We build small-series processing equipment and sell it through dealers to licensed workshops that infuse pre-rolled cones with oil. They inject by hand today, so we need a benchtop ten-needle pre-roll infusion machine.

1. Volume is 120 machines a year. Dealers must be able to change wearing parts with hand tools.
2. It takes filled, folded 84 mm paper cones: 79 mm long as folded, 11 mm across the top, 5.5 mm at the tip. One load is 100 cones, the batch our customers record, treated within 3 minutes at 0.5 mL a cone.
3. The dose can be set up to 1 mL, within 5 % in every cone. A blocked needle must be noticed and must not change its neighbours' doses.
4. The oil is spread along at least 35 mm of each cone.
5. Oil may be as thick as 10 Pa·s at its working temperature, which goes up to 80 °C. It stays warm right to the needle points. Warm-up from 20 °C takes at most 45 minutes.
6. The reservoir holds at least 1.2 L, and one person can take it out full. Everything that the oil touches suits food contact.
7. Ten needles need 100 N to enter packed cones and pull with up to 50 N as they leave. The cones must stay in place. The machine carries a 2 kg load.
8. Purged and dripping oil is caught, at least 100 mL of it.
9. It fits a bench space 500 mm wide and 750 mm deep, and stands at most 750 mm high when closed, cord apart. Mass is at most 60 kg.
10. Supply is earthed single-phase 230 V, 800 W at most.
11. Operators load from the front with bare hands. Powered motion may press a hand with at most 140 N (ISO/TS 15066). There is an emergency stop, and nothing restarts by itself.

**Design reasoning**

## What a hundred cones ask for

A hundred cones with ten needles means ten rows of ten. An 11 mm cone in an 11.2 mm pocket at 16 mm pitch leaves 4.8 mm of wall, so the field is 144 mm square. Each row needs a 16 mm step, a stroke on to the needles and ten equal doses.

The governing loads are 100 N down on an end row, 72 mm off the tray's centre, and 50 N up as the needles leave. Oil pressure sets the pump. At 3 mm/s an 8 mm plunger gives 0.15 mL/s, and 10 Pa·s through a 106 mm needle of 1.5 mm bore takes about 13 bar. I design for 16.

## What moves, and what stays hot

| Choice | Taken | Rejected, and why |
|---|---|---|
| Meeting the needles | The tray rises on a lift, which rides on the row feed | A descending head would flex the mains leads of 540 W of heaters and carry over 1.2 L of hot oil. The lift needs four thin 24 V cables |
| Metering | Ten plungers in one crossbar | One pump with a splitter: block one needle and the other nine get 10/9, or 11 % too much |
| Valves | One rotary spool for all ten bores | Twenty check valves would have to close by spring through 10 Pa·s oil |
| Frame | Two C-shaped ribs with lower arms under the deck | Uprights on the 8 mm bed alone: at their roots the two arms, 57 mm deep there, have about 18 times the bed's bending stiffness |

The ribs are 10 mm thick. At the upper arm's root each carries 50 N × 234 mm = 11.7 N m, which is under 3 MPa on 51 × 10 mm. Stiffness decides, not strength.

## Ten plungers, each with its own spring

A 40 mm stroke of an 8 mm plunger is 2 mL, enough for four doses of 0.5 mL. At the bottom the plunger stops 0.5 mm above the spool, so priming leaves little air.

Each plunger is held down by a 105 N spring. With about 17 N taken by its seal, 88 N / 50 mm² = 17.5 bar remain. Above that it stays behind, and at about 20 bar its tail has risen 1 mm into a light beam, which stops the dose.

At 16 bar the ten plungers push with 804 N, or about 975 N with their seals' friction, 43 mm in front of the ball screw. Four 16 mm rods with long ball bushes share 41.9 N m, 10.5 each against 13 allowed.

## Warm oil from tank to needle point

A 200 W mat heats an aluminium cradle in which the tank lies. Four 60 W cartridges heat the pump block, and a 100 W fan heater blows down along the needles. A 3 mm phenolic sheet separates pump and head plate.

The tank plugs straight into the manifold, so there is no heated hose. Its poppet shuts after 2.2 mm of withdrawal, before the O-ring leaves its socket.

## Holding the cones as the needles leave

A lid with 3 mm guide holes strips the 2 mm needles. It is 4 mm thick, and its top is sunk 1 mm between edges round rim and holes, to hold drips. Two spring bolts lock it by square shoulders, so pulling can't open it. Bracket lips in the tray's grip grooves hold the tray down.

Needle points stand 15 mm above the lid. A lift of 65 mm puts them 45 mm into the cones, and oil is laid over the next 40 mm of lowering. For the two rear rows the lid would meet the hood's front wall at 71 mm, so the controller stops at 65 and a safety edge there trips at 68.

## Force needed, force given

- **Feed:** drag, chain and acceleration need 36 N. The 10 mm lead screw could give over 300, so its driver is limited to 75 N.
- **Lift:** 48 N weight + 45 drag + 100 needles = 193 N. The motor gives 0.55 N m × 2π × 0.9 / 5 mm = 620 N peak, about 370 running. A power-off brake holds it.
- **Plungers:** 804 N plus seals is about 975 N. The drive gives 1,100 running.
- **Valve:** 0.45 N m × 5 × 0.6 gives 1.3 N m. Seal friction is still to be measured.

## Cutting, bending and turning for 120 a year

The volume doesn't carry moulds or press tools.

| Pieces | Material | Process, and what it asks |
|---|---|---|
| Bed, ribs, head plate, feed, pedestal, table, crossbar, tray and valve brackets | 6061-T6 | Milled, most of them anodised; rounded inner corners |
| Push tube, bearing caps | 6061-T6 | Turned, then drilled in a jig |
| Guide rods | Hardened shaft steel | Turned |
| Shell, skirt, console, deck, roof; hatch, belt guards, sheet brackets | DC01, 1.5 mm | Laser, bend, powder; the first five welded |
| Liner, removable covers, hood floor, electrical plate, cradle | 5052 | Laser, bend |
| Pump block, manifold | 316 | Milled; valve bore honed after its ports are drilled |
| Spool, plungers | 420 | Turned, hardened, ground |
| Needles and hubs | 316 | Sawn tube laser-welded into turned hubs |
| Tank | 304, 1.2 mm | Laser, bend, weld |
| Tray; lid | Acrylic; 6061-T6 | Milled |
| Latch bolts and pins | 303 | Turned |
| Gasket; pump insulator | FKM; phenolic | Knife-cut; laser |

Ball screws, rails, bushes, bearings, motors, belts, couplings, seals, heaters, sensors and controls are bought, except for our own interface board.

## Leads, assembly and service

Console and feed cables run under the deck, the lift's four through a drag chain, and the head's over the electrical plate. Stop button and hatch switch act on a safety relay that only Reset closes again.

Assembly starts with feed and lift on the bed, then the column, then the head built on a bench. The welded shell slides on from the front, the tank goes in through the hatch, and the base with its console follows.

For cleaning, one shoulder screw frees the tank, which moves 8 mm forward and lifts out. Six screws free the plungers' retainer, and the plungers come out through the hatch. The spool is drawn out through a plugged port in the left wall.

## Against the brief

The model that follows doesn't have the changes that points 1, 3, 6 and 11 still call for; all of them hold up its release.

1. **120 a year, hand tools:** met for plungers, needles, O-rings and the pump's belt. The lift's belt can be changed only with the pedestal taken apart. Missed for the soft washer of the tank's poppet, which lies behind a pressed-in seat. The seat must screw in against a seal instead, which may lengthen the spigot; the tank must then be as much narrower, for its lid stands about 2 mm behind the hatch's window.
2. **100 cones in 3 minutes:** 200 mm of plunger travel at 3 mm/s is 67 s; lifting and indexing bring it to about 95 s. To be timed.
3. **Dose:** range met, 2 mL a stroke. **A blocked needle's neighbours: missed so far.** The alarm stops the crossbar for all ten, which cuts their doses short. The controller must keep count of the stroke and lay the rest once the needle is clear. The 5 % and the blockage alarm are to be tested.
4. **Spread:** met, 40 mm.
5. **Thick, warm oil:** pressure met by calculation; refilling with the thickest oil is to be tested. Heating 1.2 L by 60 K takes about 144 kJ / 200 W = 12 minutes before losses. Warm-up and point temperature are to be tested.
6. **Reservoir:** size met, 1.4 L to the brim. **Taking it out full is missed in part:** with 1.2 L in it the tank lifts out with the oil about 10 mm below the brim. Spilt at 80 °C it scalds, so the lid must clamp down on a seal, clear of the hatch's window, with a vent that shuts only while the tank is out: left shut in place, it would starve the pump. The lid ends 0.5 mm short of the tank's end walls, so where seal and clamps find room is to be worked out. On its way to the cones the oil meets stainless steel and FKM, and as drips or purged oil the aluminium of lid, pan and head plate; food-contact declarations are to be obtained for all of them.
7. **Needle forces and 2 kg:** met by calculation: going in takes 193 N of the lift's 370, coming out 47 of 80. The tray with lid and cones weighs about 2.3 kg itself, within the lift's reserve. **Cones in place:** the lid keeps them down as the needles leave. Going in, 10 N presses each cone on to the steps of its pocket; how far it sinks is to be tested.
8. **Purged oil:** met, 120 mL under the parked needles. **Drips:** met. During a batch they land on the lid, and would run off a plain one. Its sunk top holds 24,000 mm² × 1 mm = 24 mL; a drop of 0.05 mL from every needle at every row makes 5. The sunk floor is still 3 mm thick; how far it bows under 50 N is to be checked.
9. **Size and mass:** met at 447 × 649 × 670 mm over gland, screen, switch and hinges, without the throat's guard, for which 53 mm of width and 101 of depth are left. The open hatch reaches about 836. Mass is estimated at 45 to 50 kg, to be weighed.
10. **Supply:** heaters take 540 W, which leaves 260 W for a 24 V supply that can give 350. Together 890 W is too much, so the controller keeps the mat off while an axis moves: 690 W plus the supply's losses. To be measured.
11. **Hands:** stop and restart met. **The 140 N is missed in part.** The feed gives 75 N. The rising lift needs 48 + 45 = 93 N and is limited to 160, which leaves 160 − 48 = 112 for a hand with the tray on and about 135 without it; a limit of 185 would give about 160 there. But above 20 mm, with the needles in the lid, the lift has its full force. The needle points are also exposed, and a force limit doesn't stop a prick. On the way down the motor is limited to 80 N, of which the leaving needles need 50 + 45 − 48 = 47; with the table's weight that makes 128 on a hand, which is to be measured. An interlocked guard round the throat's front and sides must stop every axis when opened; each load then costs a Reset. It needs a relay of its own: the hatch's also cuts the heaters, and the needles would have to warm up anew for every load. The points also need a sprung shield that the rising lid pushes up, whose force adds to the lift's 193 N; whether it folds into the 35 mm between the raised lid and the hood's floor is to be checked. All this needs a risk assessment.

Some other weak spots remain. The throat may open by about 0.25 mm under 100 N, still to be tested. Behind the pedestal only the force limit protects a hand until the guard is fitted; that hazard stays open, and the guard must shut off this reach too before release. Longer cones would need another tray and shorter needles.

design.py (build123d, millimetres) builds the pieces and their assembly, and ends with product, the parts list, where each made piece names the folder of its shop programs. Its other words: bodies: what moves as one, the first standing still; joins: how the copies of a body hold; joints: a tree, each at 0 in the pose drawn; holds_by: the pair that keeps a setting, or hand, or load; stops: copies that meet at the end of a range; couples: gears, screws, belts and cables; springs: their two ends; cables: drawn only; order: each copy with the way it comes from, and how far; show: about six seconds of the product at work; slings: cloth or cord fast to two bodies; yearly: how many are made in a year; spec: the ratings, loads, sizes and flows of such a product; drives: what moves each axis; tools: tool points with their payload; unit: two parts of one bought reducer or screw. Part 1 of 5:

FILE: design.py
"""Benchtop ten-needle pre-roll infusion machine.

x runs from the console to the rear, y across, z up. The tray rides on a lift, the lift on a feed slide;
the heated pump with its ten needles stands still in the hood.
"""

from functools import cache
from math import asin, cos, degrees, radians, sin, tan

from build123d import *


# ---- Cabinet
WIDTH, DEPTH, HEIGHT = 420, 638, 660
SIDE = WIDTH / 2
SHEET, CORNER_R = 1.5, 15
INSIDE = SIDE - SHEET
FOOT_H, FOOT_D, FOOT_TOP_D, FOOT_HUB_D = 25, 42, 32, 12
FEET = [(x, y) for x in (114, 568) for y in (-186, 186)]
DECK_Z, KNEE_Z, CONSOLE_ANGLE = 108, 54, 54
DECK_S = (DECK_Z - KNEE_Z) / sin(radians(CONSOLE_ANGLE))  # s runs up a slope from its lower edge
DECK_X = DECK_S * cos(radians(CONSOLE_ANGLE))
HUMP_S, HUMP_X, HUMP_FOOT_Y, HUMP_TOP_Y = 124.5, 99.5, 118, 87
COLUMN_X, SEAM = 381, 1.5
GUSSET_X, GUSSET_Z, STRIP_W = 281, 377, 27.5
HOOD_X, HOOD_Z, BROW_Z, BROW_ANGLE = 144, 464, 542, 60
ROOF_X = HOOD_X + (HEIGHT - BROW_Z) / tan(radians(BROW_ANGLE))
WELD_GAP = 0.9
EDGE_W, EDGE_H, EDGE_OUTLET, EDGE_OUTLET_IN = 10, 5, (4, 2), 12  # the safety edges, and the spout that takes each one's leads through the sheet
HOOD_EDGE_L, HOOD_EDGE_PROUD, FRONT_EDGE_L, FRONT_EDGE_AT = 380, 3, 38, (61, 127.5)  # under the hood and behind the hump
HOOD_LIP, HOOD_LIP_Z = (EDGE_W, WIDTH - 2 * CORNER_R), HOOD_Z + EDGE_H - HOOD_EDGE_PROUD
FLOOR_RIM, FLOOR_GROMMET, GROMMET_HOLE, GROMMET_BORE = 10, (162, HOOD_EDGE_L / 2 - EDGE_OUTLET_IN), 6, 3
SPOOL_PORT_D = 32  # in the left wall, in line with the valve
HATCH_W, HATCH_S, HATCH_GAP, HATCH_FRONT_GAP = 306, 19, 0.8, 4
WINDOW_L, WINDOW_W, WINDOW_S, WINDOW_LAP, WINDOW_T = 140, 37, 52, 5, 2
KNOB_S, KNOB_H, KNOB_D, KNOB_NECK_D, KNOB_BASE_D, KNOB_THREAD = 85, 22, 25, 8, 15, 9
KNOB_STEM, KNOB_RIM = [(KNOB_BASE_D / 2, 0), (KNOB_BASE_D / 2, 2), (KNOB_NECK_D / 2, 5.5), (KNOB_NECK_D / 2, 11)], (15, 18)
LEDGE_L, LEDGE_W, LEDGE_S = 90, 14, 70
HINGE_X, HINGE_R, HINGE_YS, HINGE_HOLES, HATCH_OPEN = 300, 3, (-100, 100), (13, 12), 110
HATCH_SWITCH, HATCH_SWITCH_X, HATCH_SWITCH_YS = (27, 14, 8), 236, (163, 145)  # the switch on the roof, its magnet on the hatch
SERVICE_X, SERVICE_OPENING, SERVICE_COVER, SERVICE_PITCH = 373, (110, 120), (130, 152), (90, 136)  # over the plungers' drive
SILL_W = 17
SKIRT_SCREWS = [(x, y) for x in (40, 200, 360) for y in (-200, 200)]
SHELL_SCREWS = [(x, y) for x in (400, 510, 620) for y in (-200, 200)]
LINER_X, LINER_Y, LINER_SLOT_X, LINER_SLOT_TOP = 520, 185, 469, 420
STRIP_Y = INSIDE - STRIP_W / 2
THROAT_SCREWS = [(y, 299) for y in (-STRIP_Y, STRIP_Y)]
KERB_Y, KERB_H = 51.5, 5  # the clips of the lift's rods pass 3 over the kerbs
DECK_POSTS, DECK_POST_D, DECK_SCREW_X = [(x, y) for x in (180, 330, 455) for y in (-74, 74)], 10, 490
GLAND = (543, 77)
REAR_X, REAR_RIM = DEPTH - SHEET, 20
ROOF_SCREWS = [(DEPTH - 12, y) for y in (-150, 150)]
FAN_Z, FAN_SIZE, FAN_T, FAN_PITCH = 570, 80, 25, 71.5

# ---- Console
SCREEN_L, SCREEN_W, SCREEN_T, SCREEN_S = 170, 120, 6.5, 62
SCREEN_CUT, SCREEN_DEEP = (160, 108), 30
GLASS, GLASS_UP = (137, 75), 4
SCREEN_LAMP, SCREEN_LAMP_AT = (8, 2.5, 0.5), (77, 2)  # the window of its status lamp
SCREEN_CLAMPS = [(u, v) for u in (-72, 72) for v in (-30, 25)]
BUTTON_D, BUTTON_S, BUTTON_IN, BUTTON_OUT, BUTTON_DEEP = 19, 35, 119, 169, 35

# ---- Frame
BED_T, BED_FRONT, BED_Y = 8, 4, 206
BED_POCKETS, BED_POCKET_DEPTH = [(52, 0, 70, 370), (258, -106, 236, 108), (446, -106, 48, 108), (305, 0, 330, 28), (305, 106, 330, 108), (574, 0, 104, 300)], 5  # x, y, length, width
BED_Z = FOOT_H + SHEET
BED_TOP = BED_Z + BED_T
RIB_X, RIB_Y, RIB_T, RIB_TIP_X, RIB_TIP_Z, RIB_ROOT_Z = LINER_X + SHEET, 173, 10, 200, 470, 442
RIB_TOE, RIB_SEAT, RIB_RELIEF_Z = (140, 60), (470, 504), 92  # the lower arm's tip; the seat of the deck, and the corner behind it
RIB_FOOT_SCREWS, RIB_FOOT_DOWELS = (160, 290, 420, 533, 625), (190, 612)
RIB_TOP_SCREWS, RIB_TOP_DOWEL = (215, 335, 405), 370
RIB_WINDOWS, RIB_WINDOW_X, RIB_WINDOW = (145, 265, 385), 582, (64, 100)
LINER_SCREW_ZS, REAR_SCREW_ZS = (160, 400), (60, 270, 470)
DOWEL_D, DOWEL_PRESS, DOWEL_SLIP, DOWEL_HOT = 5, 4.98, 5.1, 5.3  # reamed to grip; drilled to slip; with room for a piece that grows when warm

# ---- Parts that the three screw axes share
PLATE_T = 12
BEARING_D, JOURNAL_D, BEARING_W, SEAT_DEPTH, SEAT_RELIEF_D = 22, 8, 11, 9.5, 19.5  # bearing 30/8
BEARING_PROUD = BEARING_W - SEAT_DEPTH
CAP_D, CAP_T, CAP_BORE, CAP_PCD, CAP_NIP = 40, 4, 17, 32, 0.2
CAP_RECESS = BEARING_PROUD - CAP_NIP
SCREW_D, SCREW_L, LOCK_NUT_T = 12, 147.5, 4
NUT_D, NUT_FLANGE_D, NUT_FLATS, NUT_FLANGE_T, NUT_PCD, NUT_L, FEED_NUT_L = 24, 40, 30, 10, 32, 31, 48  # SFS 12 ball nuts
MOTOR_SIZE, MOTOR_PITCH, MOTOR_PILOT, MOTOR_FLANGE, MOTOR_SHAFT_L = 57, 47.14, 38.1, 5, 21  # NEMA 23
SMALL_MOTOR, LONG_MOTOR, ENCODER_L, BRAKE_D, BRAKE_L, PLUG_AT, PLUG_H = 41, 76, 20, 48, 35, 35, 6
MOTOR_HOLE, STOOL_H, STOOL_SLOT, STOOL_HOLE, LANTERN_L = 5, 18, 30, 5.3, 40
PULLEY_TEETH, PULLEY_D, PULLEY_H, BELT_W, BELT_T, BELT_CENTRES = 24, 22.16, 14.5, 9, 1.3, 54  # HTD 180-3M
PULLEY_MID = 9
COUPLING_D, COUPLING_L, COUPLING_SCREWS, SHANK_D, FLAT = 20, 25, (5, 20), 6, 0.5
SENSOR_D, SENSOR_L, SENSOR_GAP = 8, 30, 1.5  # the gap at the stop; a sensor switches by 2.4 at the latest

# ---- Tray feed
STAGE_X, FEED_RANGE, FEED_LEAD = 183, (-15, 210), 10
FEED_Z = 78
RAIL_Y, RAIL_X, RAIL_L, RAIL_W, RAIL_H, RAIL_PITCH, RAIL_SEAT = 26, 116, 375, 12, 8, 25, 1  # MGN12
RAIL_SCREWS = [(RAIL_X + RAIL_PITCH * (k + 0.5), y) for y in (-RAIL_Y, RAIL_Y) for k in range(0, 15, 2)]
BLOCK_L, BLOCK_W, BLOCK_TOP, BLOCK_PITCH = 45.4, 27, 13, 20  # MGN12H
BLOCKS = [(x, y) for x in (-23, 73) for y in (-RAIL_Y, RAIL_Y)]
RAIL_Z = BED_TOP - RAIL_SEAT
CARRIAGE_Z, CARRIAGE_T, CARRIAGE_ENDS, CARRIAGE_Y = RAIL_Z + BLOCK_TOP, 10, (-50, 100), 42
NUT_BLOCK_T, NUT_BLOCK_H = 20, 44
WING_L, WING_T, WING_REBATE = 62, 8, 1.5
WING_Y = CARRIAGE_Y + WING_T / 2
WING_LOW_SCREWS, WING_HIGH_SCREWS = [(-23, CARRIAGE_Z + 5), (23, CARRIAGE_Z + 5)], [(0, 68), (0, 92)]
WING_TOP_SCREW, WING_DOWEL = 22, 11
BUFFER_D, BUFFER_T = 10, 5
FRONT_BLOCK_X = STAGE_X + CARRIAGE_ENDS[0] + FEED_RANGE[0] - BUFFER_T  # inner faces of the end blocks
REAR_BLOCK_X = STAGE_X + CARRIAGE_ENDS[1] + FEED_RANGE[1] + BUFFER_T
END_BLOCK_XS = (FRONT_BLOCK_X - PLATE_T / 2, REAR_BLOCK_X + PLATE_T / 2)
END_SCREW_Y, END_DOWEL_Y, FEED_SENSOR = 12, 32, (33, CARRIAGE_Z + 5)
FEED_HOME = 185  # the right wing covers the home sensor from here to the rear buffer; the pan holder is then 32 from the liner
HOME_SENSOR, HOME_BRACKET_Y = (STAGE_X + FEED_HOME + WING_L / 2, 80), -CARRIAGE_Y - WING_T - 12  # it looks between the wing's screws
COVER_ENDS, COVER_Y, COVER_TOP, COVER_LIP, COVER_SCREW_Y = (100, 518), 41, 134, 12, 32
COVER_SCREWS = [(x, y) for x in END_BLOCK_XS for y in (-COVER_SCREW_Y, COVER_SCREW_Y)]
FEED_MOTOR_X = REAR_BLOCK_X + PLATE_T + LANTERN_L
FEED_COUPLING_X = FEED_MOTOR_X - 35
CHAIN_Y, CHAIN_W, CHAIN_H, CHAIN_R, CHAIN_WALL, CHAIN_PITCH = 96, 20, 15, 18.5, 2.5, 15
CHAIN_LOOP_X, CHAIN_FIXED_X, CHAIN_MOVING_X = 133, 490, 240
CHAIN_TOP = DECK_Z + 2 * CHAIN_R + CHAIN_H
CHAIN_SCREWS = (10, 22)  # from either end
CHAIN_LANES, CHAIN_LAYER = (CHAIN_Y - 3.7, CHAIN_Y + 3.7), 1.2  # four flat cables, two by two
DECK_END, CABLE_SLOT_X, CABLE_SLOT_W = LINER_X - 1, 507, 24

# ---- Table lift
LIFT_RANGE, LIFT_LEAD = 100, 5
PEDESTAL_L, PEDESTAL_W, PEDESTAL_Z, PEDESTAL_TOP = 128, 158, 137, 260
CORE_L, CORE_W, CORE_TOP = PEDESTAL_L - 2 * SHEET, PEDESTAL_W - 2 * SHEET, 257
BASE_TOP, TOP_PLATE_Z = PEDESTAL_Z + PLATE_T, CORE_TOP - PLATE_T
WALL_T, WALL_FOOT_SCREWS, WALL_TOP_SCREWS, WALL_WINDOW = 8, (-46, 46), (-30, 0, 30), (37, 202)
WALL_X = (CORE_L - WALL_T) / 2
LIFT_SCREW_Y = -8
LIFT_MOTOR_Y = LIFT_SCREW_Y + BELT_CENTRES
LIFT_RODS = [(x, y) for x in (-43, 43) for y in (-61, 61)]
LIFT_ROD_D, LIFT_ROD_Z, LIFT_ROD_SEAT, ROD_THREAD = 12, 111, 2, 18
BUSH_FLANGE = 6
LIFT_BUSH, PUMP_BUSH = (21, 46, 32, 32), (28, 70, 37, 38)  # LMK12 of medium length, LMK16LUU: outside, length, flange, hole circle
LIFT_CLIP, PUMP_CLIP = (8, 16, 1), (12, 23, 1.3)  # DIN 6799: groove, outside, thickness
LIFT_CLIP_Z = CORE_TOP + BUSH_FLANGE - LIFT_BUSH[1] - LIFT_RANGE - LIFT_CLIP[2]
LIFT_PLATE, LIFT_PLATE_Z, LIFT_PLATE_T = (104, 140), 267, 8
TUBE_Z, TUBE_BORE, TUBE_PILOT, TUBE_PILOT_H = 197, 15, 20, 3
LIFT_SENSOR, LIFT_BUFFERS, BRAKE_WELL = (36, -25), [(-38, 0), (38, 0)], BRAKE_D + 4
LIFT_BUFFER_D = 25
RISER_X, RISER, RISER_SCREW_Y = 29, (12, 96, 20), 35
TABLE_SCREWS = [(x, y) for x in (-RISER_X, RISER_X) for y in (-RISER_SCREW_Y, RISER_SCREW_Y)]
TABLE, TABLE_T = (130, 316), 10
TABLE_Z = LIFT_PLATE_Z + LIFT_PLATE_T + RISER[2]
TABLE_TOP = TABLE_Z + TABLE_T
BRACKET_L, BRACKET_FOOT, BRACKET_T, BRACKET_PLAY = 50, 50, 5, 0.3
BRACKET_LIP, LIP_LEAD_IN = (6, 3), (6, 1.5)  # reach and thickness; length and rise
BRIDGE, BRIDGE_SCREW_X, BRIDGE_LIFT = (80, 26, 10), 32, 0.4
BRIDGE_Y = (TABLE[1] - BRIDGE[1]) / 2
BRIDGE_SCREWS = [(x, y) for x in (-BRIDGE_SCREW_X, BRIDGE_SCREW_X) for y in (-BRIDGE_Y, BRIDGE_Y)]
CHAIN_BRACKET_SCREWS = [(-8, PEDESTAL_Z + 6), (8, PEDESTAL_Z + 6)]
HOLDER_T, HOLDER_Y, HOLDER_ENDS, EAR_X, EAR_Y, EAR_SCREW_XS = 6, 110, (56, 120), 41, 98, (49, 59.5)
PAN_X, PAN, PAN_R, PAN_WALL, PAN_RIM = 98, (33, 191, 23), 6.5, 1.5, 4
HOLDER_Z = TOP_PLATE_Z + HOLDER_T / 2

# ---- Tray
PITCH, ROWS = 16, 10
ROW = [PITCH * (k - (ROWS - 1) / 2) for k in range(ROWS)]
POCKETS = [(x, y) for x in ROW for y in ROW]
TRAY, TRAY_R, TRAY_LEG_W, TRAY_LEG_H = (170, 192, 84), 5, 16, 23
GRIP_Z, GRIP_H, GRIP_DEPTH = 56, 24, 10
POCKET_STEPS = [(11.2, 22), (9.5, 42), (8.1, TRAY[2] - TRAY_LEG_H)]  # stepped instead of tapered
BRACKET_H = GRIP_Z - GRIP_H / 2 + BRACKET_PLAY + BRACKET_LIP[1]
LEG_Y = (TRAY[1] - TRAY_LEG_W) / 2
TRAY_PIN_X, TRAY_PIN_H = -36, 8
PIN_GROOVE, FUNNEL = (5.3, 8.5), (14, 12)  # the groove's width and depth; the funnel's length and mouth
SEAT_DETENT_X, SEAT_BALL_PROUD, DIMPLE = -50, 0.5, (2.5, 2)
TRAY_PINS, SEAT_DETENTS = ([(x, -LEG_Y), (x, LEG_Y)] for x in (TRAY_PIN_X, SEAT_DETENT_X))
TRAY_TOP = TABLE_TOP + TRAY[2]
CONE_L, CONE_MOUTH, CONE_TIP = 79, 11, 5.5  # an 84 mm cone, folded shut
GUIDE, GUIDE_T, GUIDE_R, GUIDE_HOLE, GUIDE_CHAMFER = (175, 204), 4, 8, 3, 0.8
GUIDE_SINK, GUIDE_SINK_R, GUIDE_BOSS_D = (167, 168, 1), 5, 7  # 24 mL for drips; the edge round each hole
LID_PINS, LID_PIN_HOLE, LID_PIN_D, LID_PIN_LAND = [(0, -90), (0, 90)], 6, 6.04, 1.5
LID_PIN_TIP, BEAD_D, BEAD_TOP, WAIST_D, BEAD_DROP, PIN_PLAY = (2.6, 2.6), 5, 3.1, 3, 0.2, 0.26
DETENT_L, DETENT_BALL, DETENT_STROKE = 12, 3, 0.9  # ball plunger M5
CLIP, CLIP_SCREW_X = (33, 6, 15), 11
LATCH_D, LATCH_PROUD = 10, 2.5
LATCH_DEEP, LATCH_STROKE, LATCH_EYE, LATCH_FLAT, LATCH_PLAY, LATCH_CLIP_PLAY = 10, 1.4, 6, 1, 0.2, 0.3
LID_PIN_L = GUIDE_T + CLIP[2] / 2 + LATCH_D / 2 + BEAD_DROP + BEAD_TOP
RETURN_WIRE, RETURN_D, RETURN_COILS, RETURN_FREE, RETURN_L, RETURN_POCKET = 0.5, 4.5, 8, 14, 9, 4.8  # the springs of the latches and the tank's poppet: 1.1 N/mm

NEEDLE_X, NEEDLE_TIP_Z, CANNULA_D, CANNULA_WALL, CANNULA_L, BEVEL = 288, 408, 2, 0.25, 106, 60
HEAD_Z, HEAD_ENDS, HEAD_Y = 495, (-102, 132), RIB_Y + 9
HEAD_TOP, RIB_TOP, FLOOR_SCREW_X = HEAD_Z + PLATE_T, HEAD_Z - SHEET, 500
HEAD_TONGUE, HEAD_BAY, HEAD_WINDOWS, HEAD_WINDOW = (-122, 12), (-72, 142), [(102, -122), (102, 122)], (40, 76)
BLOWER_AT, BLOWER, BLOWER_PITCH, BLOWER_BORE = (52, 125), (40, 40, 50), 52, 36
DUCT_X, DUCT_END, DUCT_DEPTH, NOZZLE = (-66, -16), -84, 9, (8, 3)  # the warm air's way to the needles
HUB_SLOT, INSULATOR_T = (15, 160), 3
DRIP_WELL, DRIP_WELL_X = (30, 160, 1.2), -30  # 5.7 mL, under the tank's socket
PUMP_Z = HEAD_TOP + INSULATOR_T
PUMP_Y, PUMP_FRONT, PUMP_BACK, PUMP_H, PUMP_NECK, PUMP_STEPS = 88, -13, 22, 75, 8, (38, 44)
VALVE_H, VALVE_D, VALVE_PLAY, PORT_D, VALVE_SWING = 19, 16, 0.04, 3, 90
VALVE_Z = PUMP_Z + VALVE_H
SPOOL_HEAD_D, SPOOL_HEAD_T, SPOOL_SEAL_Y, SPOOL_SHOULDER, SPOOL_END, SPOOL_FLAT_Y = 20, 3, -82, 93.5, 106, 95
SPOOL_WASHER, SPOOL_END_PLAY = (22, 1), 0.3  # DIN 988
PULLER_THREAD = (5, 8)  # in the spool's head
CORD, GLAND_DEPTH, GLAND_W = 1.5, 1.25, 2  # O-ring cord and its grooves
BORE_D, PLUNGER_PLAY, PLUNGER_L, PLUNGER_HEAD_D, PLUNGER_HEAD_T, PLUNGER_SEAL, PLUNGER_TAIL = 8, 0.06, 50, 12, 2.5, 3, (4, 19.5)
PLUNGER_FLOAT, PLUNGER_LEDGE = 1, 2.5  # the room round a plunger in the crossbar, and the ledge that lifts it
SPRING_WIRE, SPRING_D, SPRING_COILS, SPRING_FREE, SPRING_L = 1.6, 12, 4.5, 24, 16  # 13 N/mm, 105 N as fitted
STROKE, PUMP_LEAD = 40, 4  # 2 mL a needle
HUB_FLATS, HUB_H, HUB_THREAD, HUB_PITCH, HUB_THREAD_L, HUB_RELIEF, HUB_SOCKET, HUB_SOCKET_D = 10, 10, 6, 0.75, 7.5, (5, 1.5), 14, 2.02
HEATER_X, HEATER_HS, HEATER_D, HEATER_L, HEATER_SCREW_Y = 15, (28, 38), 6.1, 60, 70
PROBE_Y, PROBE_H, PUMP_EARTH_Y = 40, 18, -80
PUMP_SCREWS, PUMP_DOWELS = [(HEATER_X, y) for y in (-75, -20, 20, 75)], [(HEATER_X, -48), (HEATER_X, 48)]
MANIFOLD_T, MANIFOLD_H, GALLERY, GASKET_T, GASKET_W, GASKET_SET = 12, 32, (154, 8, 4), 1, 3, 0.8
MANIFOLD_SCREWS = [(y, z) for y in (-80, -32, 32, 80) for z in (-11, 11)]
MANIFOLD_X = NEEDLE_X + PUMP_FRONT  # its rear face
SPIGOT_D, SPIGOT_BORE, SPIGOT_STUB_D, SOCKET_DEPTH = 20, 9, 12, 7
PICKUP_L, PICKUP_D, PICKUP_AT = 25, 7, 8  # the spigot's nose in the tank
CHAMBER_D, CHAMBER_Z, POPPET_GUIDE = 14, 1, (3.1, 9)  # the poppet's room in the spigot
TANK_SEAT_D, TANK_SEAT_PRESS, TANK_SEAT_BORE, TANK_SEAT_T = 15, 0.06, 7.2, 2
POPPET_TAIL, POPPET_STEM, POPPET_HEAD, POPPET_NECK, POPPET_COLLAR = (3, 17), (4.5, 7), (9.6, 1.2), (3, GASKET_T), (4, 0.7)  # diameter, length
POPPET_LIFT, OPENER, OPENER_HOLE = 2.2, (3, 12), (2.98, 3.6)  # a pin in the pump block holds the poppet open
RETAINER, RETAINER_SUNK, RETAINER_SCREWS = (28, 172, 14), 4.5, [(x, y) for x in (-8.5, 8.5) for y in (-64, 0, 64)]
BEAM_SLOT, BEAM_H, BEAM_SENSOR = (156, 6, 6), 10.5, (4, 20)  # a light beam runs over the plungers' tails
FIBRE_D, FIBRE_BEND = 2.2, 10
CROSSBAR_Z, CROSSBAR_T, CROSSBAR_ENDS, CROSSBAR_Y, CROSSBAR_FORK = PUMP_Z + PUMP_H, 15, (-14, 106), 82, (64, 33)
CROSSBAR_TOP = CROSSBAR_Z + CROSSBAR_T
HEAT_GAP = (24, 154, 1)  # the air between crossbar and pump block
PUMP_SCREW_X = 43
PUMP_MOTOR_X = PUMP_SCREW_X + BELT_CENTRES
PUMP_RODS, PUMP_ROD_D, PUMP_ROD_SEAT, PUMP_ROD_L = [(x, y) for x in (PUMP_SCREW_X, 85) for y in (-58, 58)], 16, 6, 149
GUARD, GUARD_FOOT, GUARD_SCREW_Y = (40, 23, 21.5), 38, 31.5  # length, half width, height
PUMP_CLIP_Z = CROSSBAR_TOP + BUSH_FLANGE + STROKE
VALVE_BRACKET_Y, VALVE_BRACKET, VALVE_BRACKET_SCREWS = -123, (44, 10, 56), (-16, 16)
FLAG_L, FLAG_GAP, VALVE_SENSOR_R = 20, 1, 25.5  # a long screw in the coupling is the flag of the valve's sensor
VALVE_OVERRUN, VALVE_STOP_R, VALVE_STOP_L = 4, 16.5, 32  # two pins stop the flag
GEARBOX_D, GEARBOX_L, GEARBOX_PILOT, GEARBOX_PCD, VALVE_MOTOR = 36, 28, 22, 28, (42, 48)
VALVE_COUPLING_Y = SPOOL_FLAT_Y - 1
SENSOR_BRACKET_Y, SENSOR_BRACKET_W = -CROSSBAR_Y - 8, 34
SENSOR_FOOT_HOLES = [(x, -15) for x in (-10, 10)]
TANK_X, TANK_L, TANK_W, TANK_SKIRT_Z, TANK_TOP, TANK_T, TANK_FALL = 222, 280, 76, 515, 595, 1.2, 4  # 1.4 L to the brim
LID_LIP, LID_PLAY, LID_END_PLAY = 9, 1.5, 0.5
TANK_LUG_W, HANDLE_Z = 30, TANK_TOP + 26
CRADLE_X, CRADLE_W, CRADLE_T, CRADLE_KNEE, CRADLE_Y = TANK_X - 4, 64, 3, 143, 164
TANK_SPACER, TANK_FOOT_Y = (60, 16, 20), 154
CRADLE_TOP = HEAD_TOP + TANK_SPACER[2] + CRADLE_T
TANK_Z = CRADLE_TOP - CRADLE_KNEE * tan(radians(TANK_FALL))  # the keel of the tank's floor
TANK_SCREWS = [(x, y) for x in (-20, 20) for y in (-TANK_FOOT_Y, TANK_FOOT_Y)]
MAT, MAT_T, PAD, PAD_T, PAD_NOTCH, TANK_PROBE_S = (60, 240), 1.5, (60, 116), 6, (30, 34), 96
TANK_STOP = (5, 9.5, 6, 50, 10, 4.5)  # ISO 7379: thread, shoulder and head, each with its length
TANK_STOP_X = TANK_X - TANK_W / 2 - TANK_STOP[4] / 2 - 0.2

# ---- Electrical bay; places are (y, z) on the plate
PANEL_X, PANEL_T, PANEL_ENDS, PANEL_RIM = 531.5, 2, (112, 490), 22
PANEL_Y = RIB_Y - RIB_T / 2
PANEL_SCREWS = [(PANEL_X + 10, z) for z in (175, 450)]
LOW_ROW, MID_ROW, HIGH_ROW = 172, 290, 425
DIN_RAILS, DIN_L, DIN_W, DIN_H = [(-85, LOW_ROW), (85, HIGH_ROW)], 150, 35, 7.5
BREAKER_AT, BREAKER, BREAKER_PLAY, BREAKER_BARB = (-10, 245), (22, 34, 36), 0.2, 0.6  # the mains switch, in the rear cover
CONTACTOR = (-103, LOW_ROW, 36, 82, 62, 4)  # y, z, width, height, depth, poles
TERMINALS, PLC, HEAT_MODULE = (-49, LOW_ROW, 68, 56, 42, 13), (57, HIGH_ROW, 90, 90, 68, 12), (119, HIGH_ROW, 32, 90, 68, 4)
SAFETY_RELAY, AMPLIFIER = (147, HIGH_ROW, 22.5, 90, 68, 4), (-130, LOW_ROW, 12, 70, 32, 2)
EARTH_BAR_AT, EARTH_BAR, EARTH_BAR_PITCH, EARTH_CLAMPS, EARTH_CLAMP_PITCH = (-57, 121), (112, 9, 8), 102, 14, 6.5
FILTER_AT, FILTER, FILTER_PITCH = (25, LOW_ROW), (50, 64, 30), 76
RELAYS, RELAY, RELAY_PITCH = [(85, LOW_ROW), (135, LOW_ROW)], (45, 58, 25), 47.6
SUPPLY_AT, SUPPLY, SUPPLY_PITCH = (-50, MID_ROW), (215, 115, 30), (150, 50)
STRAP, STRAP_PITCH = (20, 140), 128
DRIVERS, DRIVER, DRIVER_PITCH = [(y, HIGH_ROW) for y in (-145, -103, -61, -19)], (34, 118, 76), 112
BOARD_AT, BOARD, BOARD_T, BOARD_PITCH, STANDOFF_L = (110, MID_ROW), (100, 130), 1.6, (90, 120), 8
BOARD_PLUGS = {"supply": (-28, -54), "safety": (4, -36), "feed": (-38, -6), "lift": (-38, 10), "pump": (-38, 26), "valve": (-38, 42),
               "ready": (-16, 10), "outputs": (14, 10), "contactor": (12, 28), "brake": (12, 46), "power": (37, -46), "plc": (37, -30),
               "screen": (37, -14), "fan": (37, 2), "blower": (37, 18), "permit": (37, 36)}  # 16 apart at least: a plug is 15 deep
EAR_T = 3

# ---- Earth points, each given in the plane of its sheet
PLATE_EARTH, REAR_EARTH, LINER_EARTH = (62, 124), (0, 50), (500, 150)
DECK_EARTH, BED_EARTH, ROOF_EARTH, HATCH_EARTH = (505, -197), (620, -159), (345, -135), (275, -135)
FLOOR_EARTH, HEAD_EARTH = (470, -50), (120, -62)
STUD_D, STUD_L, WASHER_T = 4, 12, 0.8

# ---- Standard holes and heads, by thread
CLEARANCE = {3: 3.4, 4: 4.5, 5: 5.5, 6: 6.6}
COVER_HOLE = 5.5  # for M4 in bent and welded covers
COUNTERBORE = {3: 6, 4: 8, 5: 9.5}
CAP_HEAD = {3: (5.5, 2.5), 4: (7, 3), 5: (8.5, 4), 6: (10, 5)}  # diameter, key
CLINCH = {3: (4.2, 6.3, 1.5), 4: (5.4, 7.9, 2)}  # hole, body, height
SUNK_HEAD, LEAD_IN = 2.24, 0.5

ON_BASE = (Align.CENTER, Align.CENTER, Align.MIN)
HANGING = (Align.CENTER, Align.CENTER, Align.MAX)
UP, DOWN, FRONT, BACK, LEFT, RIGHT = (0, 0, 1), (0, 0, -1), (-1, 0, 0), (1, 0, 0), (0, 1, 0), (0, -1, 0)


def slope(x, z, angle):
    """A face that leans back from (x, z): its own x runs to the right, its own y up the slope."""
    return Plane((x, 0, z), RIGHT, (-sin(radians(angle)), 0, cos(radians(angle))))


CONSOLE, BROW = slope(0, KNEE_Z, CONSOLE_ANGLE), slope(HOOD_X, BROW_Z, BROW_ANGLE)


# ================================================================ Patterns and features

def facing(way, point, x_dir=None):
    return Plane(origin=point, x_dir=x_dir, z_dir=way).location


def on_top(z, points):
    return [facing(UP, (x, y, z)) for x, y in points]


def on_bottom(z, points):
    return [facing(DOWN, (x, y, z)) for x, y in points]


def on_front(x, points):
    return [facing(FRONT, (x, y, z)) for y, z in points]


def on_back(x, points):
    return [facing(BACK, (x, y, z)) for y, z in points]


def on_left(y, points):
    return [facing(LEFT, (x, y, z)) for x, z in points]


def on_right(y, points):
    return [facing(RIGHT, (x, y, z)) for x, z in points]


def on_both_sides(y, points):
    return on_right(-y, points) + on_left(y, points)


def grid(a, b):
    return [(u, v) for u in (-a / 2, a / 2) for v in (-b / 2, b / 2)]


def ring(pcd, angles=(45, 135, 225, 315)):
    return [(pcd / 2 * cos(radians(a)), pcd / 2 * sin(radians(a))) for a in angles]


def around(centres, pattern):
    return [(a + u, b + v) for a, b in centres for u, v in pattern]


MOTOR_HOLES, CAP_HOLES = grid(MOTOR_PITCH, MOTOR_PITCH), ring(CAP_PCD, (0, 90, 180, 270))
NUT_HOLES, NUT_HOLES_ACROSS = ring(NUT_PCD, (30, 150, 210, 330)), ring(NUT_PCD, (60, 120, 240, 300))
BLOCK_SCREWS = around(BLOCKS, grid(BLOCK_PITCH, BLOCK_PITCH))
LIFT_BUSH_SCREWS, PUMP_BUSH_SCREWS = around(LIFT_RODS, ring(LIFT_BUSH[3])), around(PUMP_RODS, ring(PUMP_BUSH[3]))
WING_TOP_SCREWS, WING_DOWELS = grid(2 * WING_TOP_SCREW, 2 * WING_Y), [(WING_DOWEL, WING_Y), (-WING_DOWEL, -WING_Y)]
WALL_FEET = [(x, y) for x in (-WALL_X, WALL_X) for y in WALL_FOOT_SCREWS]
WALL_TOPS = [(x, y) for x in (-WALL_X, WALL_X) for y in WALL_TOP_SCREWS]
EAR_SCREWS = [(x, HOLDER_Z) for x in EAR_SCREW_XS]
END_SCREWS = [(x, y) for x in END_BLOCK_XS for y in (-END_SCREW_Y, END_SCREW_Y)]
END_DOWELS = [(x, y) for x in END_BLOCK_XS for y in (-END_DOWEL_Y, END_DOWEL_Y)]
FIXED_CHAIN_SCREWS = [(CHAIN_FIXED_X - x, CHAIN_Y) for x in CHAIN_SCREWS]
MOVING_CHAIN_SCREWS = [(CHAIN_MOVING_X - x, CHAIN_Y) for x in CHAIN_SCREWS]
HATCH_HINGE_SCREWS = [(HINGE_X - HINGE_HOLES[0], y + v) for y in HINGE_YS for v in (-HINGE_HOLES[1], HINGE_HOLES[1])]
ROOF_HINGE_SCREWS = [(2 * HINGE_X - x, y) for x, y in HATCH_HINGE_SCREWS]
SERVICE_SCREWS = around([(SERVICE_X, 0)], grid(*SERVICE_PITCH))
GUARD_SCREWS = [(PUMP_SCREW_X, -GUARD_SCREW_Y), (PUMP_SCREW_X, GUARD_SCREW_Y)]
VALVE_BRACKET_FEET = [(x, VALVE_BRACKET_Y) for x in VALVE_BRACKET_SCREWS]
VALVE_STOP_ANGLE = VALVE_OVERRUN + degrees(asin((DOWEL_D + 4) / 2 / VALVE_STOP_R))  # the flag is an M4 screw, upright at dose
VALVE_STOPS = ring(2 * VALVE_STOP_R, (90 - VALVE_STOP_ANGLE, 90 + VALVE_SWING + VALVE_STOP_ANGLE))
FRONT_EDGE_OUTLETS = [(way * (FRONT_EDGE_AT[0] + FRONT_EDGE_L / 2 - EDGE_OUTLET_IN), FRONT_EDGE_AT[1]) for way in (-1, 1)]
SENSOR_BRACKET_SCREWS, HOME_BRACKET_SCREWS = (around([at], SENSOR_FOOT_HOLES) for at in ((PUMP_SCREW_X, SENSOR_BRACKET_Y), (HOME_SENSOR[0], HOME_BRACKET_Y)))
BLOWER_SCREWS = around([BLOWER_AT], [(0, -BLOWER_PITCH / 2), (0, BLOWER_PITCH / 2)])
FAN_SCREWS = around([(0, FAN_Z)], grid(FAN_PITCH, FAN_PITCH))
BUTTONS = [(u, BUTTON_S) for u in (-BUTTON_OUT, -BUTTON_IN, BUTTON_OUT)]  # Power, Reset, Start
STOP_BUTTON = (BUTTON_IN, BUTTON_S)
NEEDLES = [(0, y) for y in ROW]
DIN_SCREWS = around(DIN_RAILS, [(-DIN_L / 2 + 7, 0), (DIN_L / 2 - 7, 0)])
UNIT_SCREWS = [(y, z + way * pitch / 2) for places, pitch in (([FILTER_AT], FILTER_PITCH), (RELAYS, RELAY_PITCH), (DRIVERS, DRIVER_PITCH))
               for y, z in places for way in (-1, 1)]
STRAP_SCREWS = around([SUPPLY_AT], grid(SUPPLY_PITCH[0], STRAP_PITCH))
EARTH_BAR_SCREWS = around([EARTH_BAR_AT], [(-EARTH_BAR_PITCH / 2, 0), (EARTH_BAR_PITCH / 2, 0)])
PLATE_NUTS = DIN_SCREWS + UNIT_SCREWS + STRAP_SCREWS + EARTH_BAR_SCREWS
SUPPLY_SCREWS, BOARD_SCREWS = around([SUPPLY_AT], grid(*SUPPLY_PITCH)), around([BOARD_AT], grid(*BOARD_PITCH))


def across_ribs(values):
    return [(v, y) for v in values for y in (-RIB_Y, RIB_Y)]


def up_ribs(heights):
    return [(y, z) for z in heights for y in (-RIB_Y, RIB_Y)]


def holes(places, d, depth):
    """Holes into the faces that the places stand on; a tapped hole has its thread's diameter."""
    with Locations(*places):
        Cylinder(d / 2, depth, align=HANGING, mode=Mode.SUBTRACT)


def chamfered_holes(places, d, depth, mouth):
    holes(places, d, depth)
    with Locations(*places):
        Cone(d / 2, mouth / 2, (mouth - d) / 2, align=HANGING, mode=Mode.SUBTRACT)


def countersunk(places, m, depth):
    chamfered_holes(places, CLEARANCE[m], depth, SUNK_HEAD * m)


def counterbored(places, m, sunk, depth):
    holes(places, CLEARANCE[m], depth)
    holes(places, COUNTERBORE[m], sunk)


def seats(places, d, depth):
    chamfered_holes(places, d, depth, d + 2 * LEAD_IN)


def gallery_outline(margin):
    return GALLERY[0] + 2 * margin, GALLERY[1] + 2 * margin


def bearing_seat(place):
    """Seat, shoulder and cap screws of a ball screw's fixed bearing."""
    seats([place], BEARING_D, SEAT_DEPTH)
    holes([place], SEAT_RELIEF_D, PLATE_T)
    holes([place * Pos(u, v) for u, v in CAP_HOLES], 3, SEAT_DEPTH)


def folded(points, t=SHEET, radius=None):
    """Section of a bent sheet: the points run along one face, and the metal lies to their left."""
    near, inner = [Vector(*q) for q in points], radius or t
    lefts = [Vector(UP).cross(b - a).normalized() for a, b in zip(near, near[1:])]
    far = [q + (m + n) * t / (1 + m.dot(n)) for q, m, n in zip(near, [lefts[0], *lefts], [*lefts, lefts[-1]])]
    with BuildSketch() as section:
        add(outline(*near, *far[::-1]))
        for m, n, a, b in zip(lefts, lefts[1:], near[1:], far[1:]):
            outside, inside = (a, b) if m.cross(n).Z > 0 else (b, a)
            fillet(corners_at(section, inside), inner)
            fillet(corners_at(section, outside), inner + t)
    return section.sketch


def outline(*points):
    with BuildSketch() as shape:
        with BuildLine():
            Polyline(*points, close=True)
        make_face()
    return shape.sketch


def corners_at(shape, *points):
    return [shape.vertices().sort_by_distance(p)[0] for p in points]


def side_view(plane, s):
    point = plane.from_local_coords((0, s))
    return point.X, point.Z


def turned(*profile):
    """Revolves a half section, given as (radius, z), about z."""
    revolve(Plane.XZ * outline(*profile), Axis.Z)


def groove(d, z, width, outside=30):
    revolve(Plane.XZ * outline((d / 2, z), (outside, z), (outside, z + width), (d / 2, z + width)), Axis.Z, mode=Mode.SUBTRACT)


def flat(d, start, length):
    """A set screw's flat on a shaft along z, facing +x."""
    with Locations((d / 2 - FLAT, 0, start)):
        Box(d, d, length, align=(Align.MIN, Align.CENTER, Align.MIN), mode=Mode.SUBTRACT)


def rod(d, start, end, mode=Mode.ADD):
    with Locations((0, 0, min(start, end))):
        Cylinder(d / 2, abs(end - start), align=ON_BASE, mode=mode)


def block(low, high, mode=Mode.ADD):
    with Locations(low):
        Box(*(b - a for a, b in zip(low, high)), align=Align.MIN, mode=mode)


# ================================================================ Cabinet: sheet steel, drawn from the cabinet's datum

def wrapper(front, side):
    """Sheet that runs along one side, round the front and back along the other; side is its side view."""
    with BuildPart() as skin:
        with BuildSketch() as plan:
            with Locations((front, 0)):
                Rectangle(DEPTH, WIDTH, align=(Align.MIN, Align.CENTER))
            fillet(plan.vertices().group_by(Axis.X)[0], CORNER_R)
        extrude(amount=HEIGHT)
        extrude(Plane.XZ * side, amount=WIDTH, both=True, mode=Mode.INTERSECT)
    upright = skin.faces().filter_by(lambda f: abs(f.normal_at().Z) < 1e-6)
    walls = upright.filter_by(lambda f: abs(f.normal_at().Y) > 0.1 or f.center().X < front + 1e-6)
    with BuildPart() as sheet:
        for wall in walls:
            add(Solid.thicken(wall, -SHEET))
    return sheet.part


def sills(start, end, screws):
    """Flanges that turn in under the bed on both sides."""
    rise = 4
    block((start - SHEET, -SIDE, FOOT_H), (end, SIDE, FOOT_H + rise), Mode.SUBTRACT)
    left = Plane.YZ.offset(start) * folded([(SIDE - SILL_W, FOOT_H), (SIDE, FOOT_H), (SIDE, FOOT_H + rise)])
    for section in (left, mirror(left, Plane.XZ, mode=Mode.PRIVATE)):
        extrude(section, amount=end - start, dir=BACK)
    holes(on_bottom(FOOT_H, screws), COVER_HOLE, SHEET)


def tongue(plane, top):
    """Outline of a sloped panel that is welded into the round corners of a wrapper."""
    reach = CORNER_R / plane.y_dir.X
    with BuildSketch() as shape:
        with Locations((0, WELD_GAP)):
            Rectangle(WIDTH - 2 * CORNER_R, top - WELD_GAP, align=(Align.CENTER, Align.MIN))
        with Locations((0, reach)):
            Rectangle(2 * INSIDE, top - reach, align=(Align.CENTER, Align.MIN))
            with GridLocations(WIDTH - 2 * CORNER_R, 0, 2, 1):
                Ellipse(CORNER_R - SHEET, reach - WELD_GAP)
    return plane * shape.sketch


def make_shell():
    with BuildSketch() as side:
        add(outline((COLUMN_X, FOOT_H), (DEPTH, FOOT_H), (DEPTH, HEIGHT), (ROOF_X, HEIGHT), (HOOD_X, BROW_Z),
                    (HOOD_X, HOOD_Z), (GUSSET_X, HOOD_Z), (COLUMN_X, GUSSET_Z)))
        fillet(corners_at(side, (ROOF_X, HEIGHT)), CORNER_R)
    with BuildPart() as shell:
        add(wrapper(HOOD_X, side.sketch))
        sills(COLUMN_X, DEPTH, SHELL_SCREWS)
        holes(on_right(-SIDE, [GLAND]), 16.2, SHEET)
        holes(on_left(SIDE, [(NEEDLE_X, VALVE_Z)]), SPOOL_PORT_D, SHEET)
    return shell.part


def make_hood_lip():
    """Welded inside the lower edge of the hood's front; it carries the safety edge that a hand on the rising tray meets."""
    with BuildPart() as lip:
        with BuildSketch():
            Rectangle(*HOOD_LIP, align=(Align.MIN, Align.CENTER))
        extrude(amount=SHEET)
        holes(on_top(SHEET, [(EDGE_W / 2, FLOOR_GROMMET[1])]), EDGE_OUTLET[0], SHEET)
    return lip.part


def roof_section(start, end):
    return Plane.XZ * folded([(end, HEIGHT), (ROOF_X, HEIGHT), side_view(BROW, start)], radius=CORNER_R - SHEET)


def make_roof():
    tip = 2 * CORNER_R / BROW.y_dir.X
    with BuildPart() as roof:
        extrude(roof_section(tip, DEPTH), amount=INSIDE, both=True)
        extrude(tongue(BROW, tip), amount=-SHEET)
        opening = [side_view(BROW.offset(5), HATCH_S - HATCH_FRONT_GAP), side_view(BROW.offset(-5), HATCH_S - HATCH_FRONT_GAP),
                   (HINGE_X + HATCH_GAP / 2, BROW_Z), (HINGE_X + HATCH_GAP / 2, HEIGHT + 5), (HOOD_X, HEIGHT + 5)]
        extrude(Plane.XZ * outline(*opening), amount=HATCH_W / 2 + HATCH_GAP, both=True, mode=Mode.SUBTRACT)
        holes(on_top(HEIGHT, ROOF_HINGE_SCREWS), CLINCH[3][0], SHEET)
        with BuildSketch(Plane.XY.offset(HEIGHT)):
            with Locations((SERVICE_X, 0)):
                RectangleRounded(*SERVICE_OPENING, 5)
        extrude(amount=-SHEET, mode=Mode.SUBTRACT)
        holes(on_top(HEIGHT, SERVICE_SCREWS), CLINCH[4][0], SHEET)
        holes(on_top(HEIGHT, ROOF_SCREWS), COVER_HOLE, SHEET)
        holes(on_top(HEIGHT, [ROOF_EARTH]), STUD_D, SHEET)
    return roof.part


def make_service_cover():
    """With it off, the plungers' screw winds up out of its pulley, and the belt can be changed."""
    with BuildPart() as cover:
        with BuildSketch():
            RectangleRounded(*SERVICE_COVER, 5)
        extrude(amount=SHEET)
        holes(on_top(SHEET, grid(*SERVICE_PITCH)), COVER_HOLE, SHEET)
    return cover.part


def make_hatch():
    with BuildPart() as hatch:
        extrude(roof_section(HATCH_S, HINGE_X - HATCH_GAP / 2), amount=HATCH_W / 2, both=True)
        with BuildSketch(BROW):
            with Locations((0, WINDOW_S)):
                SlotOverall(WINDOW_L, WINDOW_W)
            with Locations((0, KNOB_S)):
                Circle(CLEARANCE[4] / 2)
        extrude(amount=-SHEET, mode=Mode.SUBTRACT)
        holes(on_top(HEIGHT, HATCH_HINGE_SCREWS), CLINCH[3][0], SHEET)
        holes(on_top(HEIGHT, [HATCH_EARTH]), STUD_D, SHEET)
    return hatch.part


def make_hatch_ledge():
    with BuildPart() as ledge:
        with BuildSketch():
            RectangleRounded(LEDGE_W, LEDGE_L, 2)
        extrude(amount=-SHEET)
    return ledge.part


def make_window():
    with BuildPart() as window:
        with BuildSketch():
            SlotOverall(WINDOW_L + 2 * WINDOW_LAP, WINDOW_W + 2 * WINDOW_LAP)
        extrude(amount=-WINDOW_T)
    return window.part


def make_knob():
    with BuildPart() as knob:
        with BuildSketch(Plane.XZ):
            with BuildLine():
                Polyline((0, KNOB_H), (0, 0), *KNOB_STEM, (KNOB_D / 2, KNOB_RIM[0]), (KNOB_D / 2, KNOB_RIM[1]))
                TangentArc((0, KNOB_H), (KNOB_D / 2, KNOB_RIM[1]), tangent=(1, 0))
            make_face()
        revolve(axis=Axis.Z)
        holes(on_bottom(0, [(0, 0)]), 4, KNOB_THREAD)
    return knob.part


def make_throat_strip():
    with BuildPart() as strip:
        extrude(Plane.XZ * folded([(GUSSET_X, HOOD_Z), (COLUMN_X, GUSSET_Z), (COLUMN_X, DECK_Z + 0.5)]), amount=STRIP_W / 2, both=True)
        holes(on_front(COLUMN_X, [(0, THROAT_SCREWS[0][1])]), COVER_HOLE, SHEET)
    return strip.part


def make_skirt():
    end = COLUMN_X - SEAM
    with BuildPart() as skirt:
        add(wrapper(0, outline((0, FOOT_H), (end, FOOT_H), (end, DECK_Z), (DECK_X, DECK_Z), (0, KNEE_Z))))
        sills(CORNER_R + 10, end, SKIRT_SCREWS)
    return skirt.part


HUMP_PEAK = side_view(CONSOLE, HUMP_S)
HUMP_EAVE = (HUMP_X, HUMP_PEAK[1] - (HUMP_X - HUMP_PEAK[0]) / tan(radians(CONSOLE_ANGLE)))
HUMP_TAPER = (HUMP_FOOT_Y - HUMP_TOP_Y) / (HUMP_S - DECK_S)
HUMP_REAR_Y = HUMP_FOOT_Y - HUMP_TAPER * (HUMP_X - DECK_X) * CONSOLE.y_dir.X
CHEEK = Plane((DECK_X, HUMP_FOOT_Y, DECK_Z), CONSOLE.z_dir, Vector(LEFT) + CONSOLE.y_dir * HUMP_TAPER)


def make_console():
    bend_s, bend_z = HUMP_S - 2 * SHEET, HUMP_EAVE[1] - 2 * SHEET
    with BuildPart() as console:
        extrude(tongue(CONSOLE, DECK_S), amount=-SHEET)
        extrude(CONSOLE * outline((-HUMP_FOOT_Y, DECK_S), (HUMP_FOOT_Y, DECK_S), (HUMP_TOP_Y, bend_s - 1), (-HUMP_TOP_Y, bend_s - 1)), amount=-SHEET)
        extrude(Plane.XZ * folded([(HUMP_X, bend_z), HUMP_EAVE, HUMP_PEAK, side_view(CONSOLE, bend_s - 1)]), amount=HUMP_TOP_Y, both=True)
        extrude(Plane.YZ.offset(HUMP_X) * outline((-HUMP_REAR_Y, DECK_Z), (HUMP_REAR_Y, DECK_Z), (HUMP_TOP_Y, bend_z), (-HUMP_TOP_Y, bend_z)), amount=-SHEET)
        with BuildSketch(CONSOLE):
            with Locations((0, SCREEN_S)):
                RectangleRounded(*SCREEN_CUT, 1)
            with Locations(*BUTTONS, STOP_BUTTON):
                Circle(BUTTON_D / 2 + 0.1)
        extrude(amount=-SHEET, mode=Mode.SUBTRACT)
        holes(on_back(HUMP_X, FRONT_EDGE_OUTLETS), EDGE_OUTLET[0], SHEET)
    return console.part

def make_cheek():
    """Closes one side of the screen's hump, inside the console's edges."""
    lift = SHEET * CHEEK.z_dir.Z
    rim = [(side_view(CONSOLE.offset(-SHEET), DECK_S + (lift + SHEET * CONSOLE.z_dir.Z) / CONSOLE.y_dir.Z)),
           side_view(CONSOLE.offset(-SHEET), HUMP_S - SHEET), (HUMP_X - SHEET, HUMP_EAVE[1] - SHEET * tan(radians(CONSOLE_ANGLE / 2))), (HUMP_X - SHEET, DECK_Z + lift)]
    points = [CHEEK.to_local_coords(CHEEK.intersect(Axis((x, 0, z), LEFT))) for x, z in rim]
    with BuildPart() as cheek:
        with BuildSketch() as shape:
            add(outline(*points))
            fillet(corners_at(shape, *points[1:3]), 3)
        extrude(amount=SHEET / 2, both=True)
    return cheek.part


def deck_half():
    end, lap = RIB_X - 0.5, 4
    with BuildPart() as deck:
        section = folded([(-INSIDE, DECK_Z - SHEET), (-KERB_Y, DECK_Z - SHEET), (-KERB_Y, DECK_Z + KERB_H)])
        extrude(Plane.YZ.offset(HUMP_X) * section, amount=DECK_END - HUMP_X)
        front = DECK_X + SHEET * CONSOLE.y_dir.Z
        extrude(Plane.XY.offset(DECK_Z) * outline((front, -INSIDE), (HUMP_X, -INSIDE), (HUMP_X, lap - HUMP_REAR_Y),
                                                  (front + lap, lap - HUMP_FOOT_Y), (front, -HUMP_FOOT_Y)), amount=-SHEET)
        block((COLUMN_X - SEAM, -SIDE, 0), (end, 1 - INSIDE, DECK_Z), Mode.SUBTRACT)
        holes(on_top(DECK_Z, [(DECK_SCREW_X, -RIB_Y)]), COVER_HOLE, SHEET)
    return deck.part


def make_right_deck():
    with BuildPart() as deck:
        add(deck_half())
        holes(on_top(DECK_Z, [DECK_EARTH]), STUD_D, SHEET)
    return deck.part


def make_left_deck():
    with BuildPart() as deck:
        add(mirror(deck_half(), Plane.XZ, mode=Mode.PRIVATE))
        holes(on_top(DECK_Z, FIXED_CHAIN_SCREWS), CLINCH[3][0], SHEET)
        with BuildSketch(Plane.XY.offset(DECK_Z)):  # the way down for the chain's cables
            with Locations((DECK_END, CHAIN_Y)):
                SlotCenterToCenter(2 * (DECK_END - CABLE_SLOT_X), CABLE_SLOT_W)
        extrude(amount=-SHEET, mode=Mode.SUBTRACT)
    return deck.part


def make_liner():
    lip_x, lip_y, low = COLUMN_X + SHEET, INSIDE - 1, DECK_Z + 0.5
    with BuildPart() as liner:
        section = folded([(lip_x, lip_y), (lip_x, LINER_Y), (LINER_X, LINER_Y), (LINER_X, -LINER_Y), (lip_x, -LINER_Y), (lip_x, -lip_y)])
        extrude(Plane.XY.offset(low) * section, amount=RIB_TOP - 0.5 - low)
        with BuildSketch(Plane.XZ):
            with Locations((LINER_SLOT_X, (low + 10 + LINER_SLOT_TOP) / 2)):
                SlotOverall(LINER_SLOT_TOP - low - 10, 4, rotation=90)
        extrude(amount=SIDE, both=True, mode=Mode.SUBTRACT)
        with Locations(*[(LINER_X, y, RIB_ROOT_Z - 12) for y in (-RIB_Y, RIB_Y)]):  # the ribs' arms pass here
            Box(4, RIB_T + 1, RIB_TOP, align=ON_BASE, mode=Mode.SUBTRACT)
        block((LINER_X - 1, CHAIN_Y - 12, low), (RIB_X, CHAIN_Y + 12, low + 8), Mode.SUBTRACT)
        holes(on_front(LINER_X, up_ribs(LINER_SCREW_ZS)), COVER_HOLE, SHEET)
        holes(on_left(-LINER_Y, [LINER_EARTH]), STUD_D, SHEET)
        holes(on_front(lip_x, THROAT_SCREWS), CLINCH[4][0], SHEET)
    return liner.part


def make_hood_floor():
    """Its rear rim keeps spilt oil from the electrical bay."""
    front, rear, y = HOOD_X + SHEET + 0.5, PANEL_X - FLOOR_RIM, INSIDE - 0.5
    with BuildPart() as floor:
        with BuildSketch() as plan:
            add(outline((front, -y), (rear, -y), (rear, y), (front, y)))
            fillet(plan.vertices().group_by(Axis.X)[0], CORNER_R - SHEET)
            with Locations((NEEDLE_X, 0)):
                SlotOverall(HUB_SLOT[1], HUB_SLOT[0], rotation=90, mode=Mode.SUBTRACT)
        extrude(amount=SHEET)
        extrude(Plane.XZ * folded([(rear, 0), (PANEL_X, 0), (PANEL_X, FLOOR_RIM)]), amount=y, both=True)
        holes(on_top(SHEET, [FLOOR_GROMMET]), GROMMET_HOLE, SHEET)
        holes(on_top(SHEET, [(NEEDLE_X + PUMP_SCREW_X, 0)]), SEAT_RELIEF_D, SHEET)
        holes(on_top(SHEET, across_ribs([*RIB_TOP_SCREWS, RIB_TOP_DOWEL])), CLEARANCE[6], SHEET)
        holes(on_top(SHEET, across_ribs([FLOOR_SCREW_X])), CLEARANCE[4], SHEET)
        holes(on_top(SHEET, around([(NEEDLE_X, 0)], PUMP_SCREWS + VALVE_BRACKET_FEET)), 10, SHEET)  # the pump comes off through these
        holes(on_top(SHEET, [FLOOR_EARTH]), STUD_D, SHEET)
    return floor.part


def make_rear_cover():
    back, rim_x, y, low, top = REAR_X + SHEET, REAR_X - REAR_RIM, INSIDE - 0.5, BED_TOP + 0.5, HEIGHT - SHEET
    relief = 3 * SHEET
    with BuildPart() as cover:
        extrude(Plane.XY.offset(low) * folded([(rim_x, -y), (back, -y), (back, y), (rim_x, y)]), amount=top - relief - low)
        extrude(Plane.XZ * folded([(back, top - relief), (back, top), (rim_x, top)]), amount=y - relief, both=True)
        with BuildSketch(Plane.YZ.offset(REAR_X)):
            with Locations((0, FAN_Z)), GridLocations(7, 0, 9, 1):
                SlotOverall(62, 4, rotation=90)
            with Locations((-100, 80), (100, 80)), GridLocations(8, 0, 12, 1):
                SlotOverall(50, 4, rotation=90)
            with Locations(BREAKER_AT):
                Rectangle(BREAKER[0] + BREAKER_PLAY, BREAKER[1] + BREAKER_PLAY)
        extrude(amount=SHEET, mode=Mode.SUBTRACT)
        holes(on_back(back, up_ribs(REAR_SCREW_ZS)), COVER_HOLE, SHEET)
        holes(on_back(back, FAN_SCREWS), CLEARANCE[4], SHEET)
        holes(on_back(back, [REAR_EARTH]), STUD_D, SHEET)
        holes(on_top(top, ROOF_SCREWS), CLINCH[4][0], SHEET)
    return cover.part


def make_electrical_plate():
    x, rim_x = PANEL_X - PANEL_T, PANEL_X + PANEL_RIM
    with BuildPart() as plate:
        extrude(Plane.XY.offset(PANEL_ENDS[0]) * folded([(rim_x, PANEL_Y), (x, PANEL_Y), (x, -PANEL_Y), (rim_x, -PANEL_Y)], PANEL_T), amount=PANEL_ENDS[1] - PANEL_ENDS[0])
        holes(on_back(PANEL_X, PLATE_NUTS) + on_both_sides(PANEL_Y, PANEL_SCREWS), CLINCH[4][0], PANEL_T)
        holes(on_back(PANEL_X, SUPPLY_SCREWS), 10, PANEL_T)
        holes(on_back(PANEL_X, BOARD_SCREWS), CLINCH[3][0], PANEL_T)
        holes(on_back(PANEL_X, [PLATE_EARTH]), STUD_D, PANEL_T)
    return plate.part


def make_supply_strap():
    """Two of these let the power supply come off from the rear."""
    with BuildPart() as strap:
        with BuildSketch():
            RectangleRounded(*STRAP, 3)
        extrude(amount=SHEET)
        holes(on_top(SHEET, [(0, way * pitch / 2) for pitch in (SUPPLY_PITCH[1], STRAP_PITCH) for way in (-1, 1)]), CLEARANCE[4], SHEET)
    return strap.part


def make_interface_board():
    with BuildPart() as board:
        with BuildSketch():
            Rectangle(*BOARD)
        extrude(amount=BOARD_T)
        holes(on_top(BOARD_T, grid(*BOARD_PITCH)), 3.2, BOARD_T)
    return board.part


# ================================================================ Frame

def make_bed():
    with BuildPart() as bed:
        with BuildSketch() as plan:
            add(outline((BED_FRONT, -BED_Y), (DEPTH - 0.5, -BED_Y), (DEPTH - 0.5, BED_Y), (BED_FRONT, BED_Y)))
            fillet(plan.vertices().group_by(Axis.X)[0], CORNER_R)
        extrude(amount=BED_T)
        with BuildSketch(Plane.XY.offset(BED_T)):
            with Locations((RAIL_X + RAIL_L / 2, 0)), GridLocations(0, 2 * RAIL_Y, 1, 2):
                SlotOverall(RAIL_L + RAIL_W + 2, RAIL_W + 0.05)
        extrude(amount=-RAIL_SEAT, mode=Mode.SUBTRACT)
        with BuildSketch(Plane.XY.offset(BED_T)):
            for x, y, length, width in BED_POCKETS:
                with Locations((x, y)):
                    RectangleRounded(length, width, 13)
        extrude(amount=-BED_POCKET_DEPTH, mode=Mode.SUBTRACT)
        holes(on_top(BED_T, RAIL_SCREWS), 3, BED_T)
        holes(on_top(BED_T, SKIRT_SCREWS + SHELL_SCREWS + HOME_BRACKET_SCREWS + [BED_EARTH]), 4, BED_T)
        holes(on_top(BED_T, DECK_POSTS), CLEARANCE[4], BED_T)
        holes(on_top(BED_T, FEET), 8, BED_T)
        holes(on_top(BED_T, END_SCREWS), CLEARANCE[6], BED_T)
        holes(on_top(BED_T, across_ribs(RIB_FOOT_SCREWS)), CLEARANCE[5], BED_T)
        holes(on_top(BED_T, END_DOWELS + across_ribs(RIB_FOOT_DOWELS)), DOWEL_PRESS, BED_T)
    return bed.part
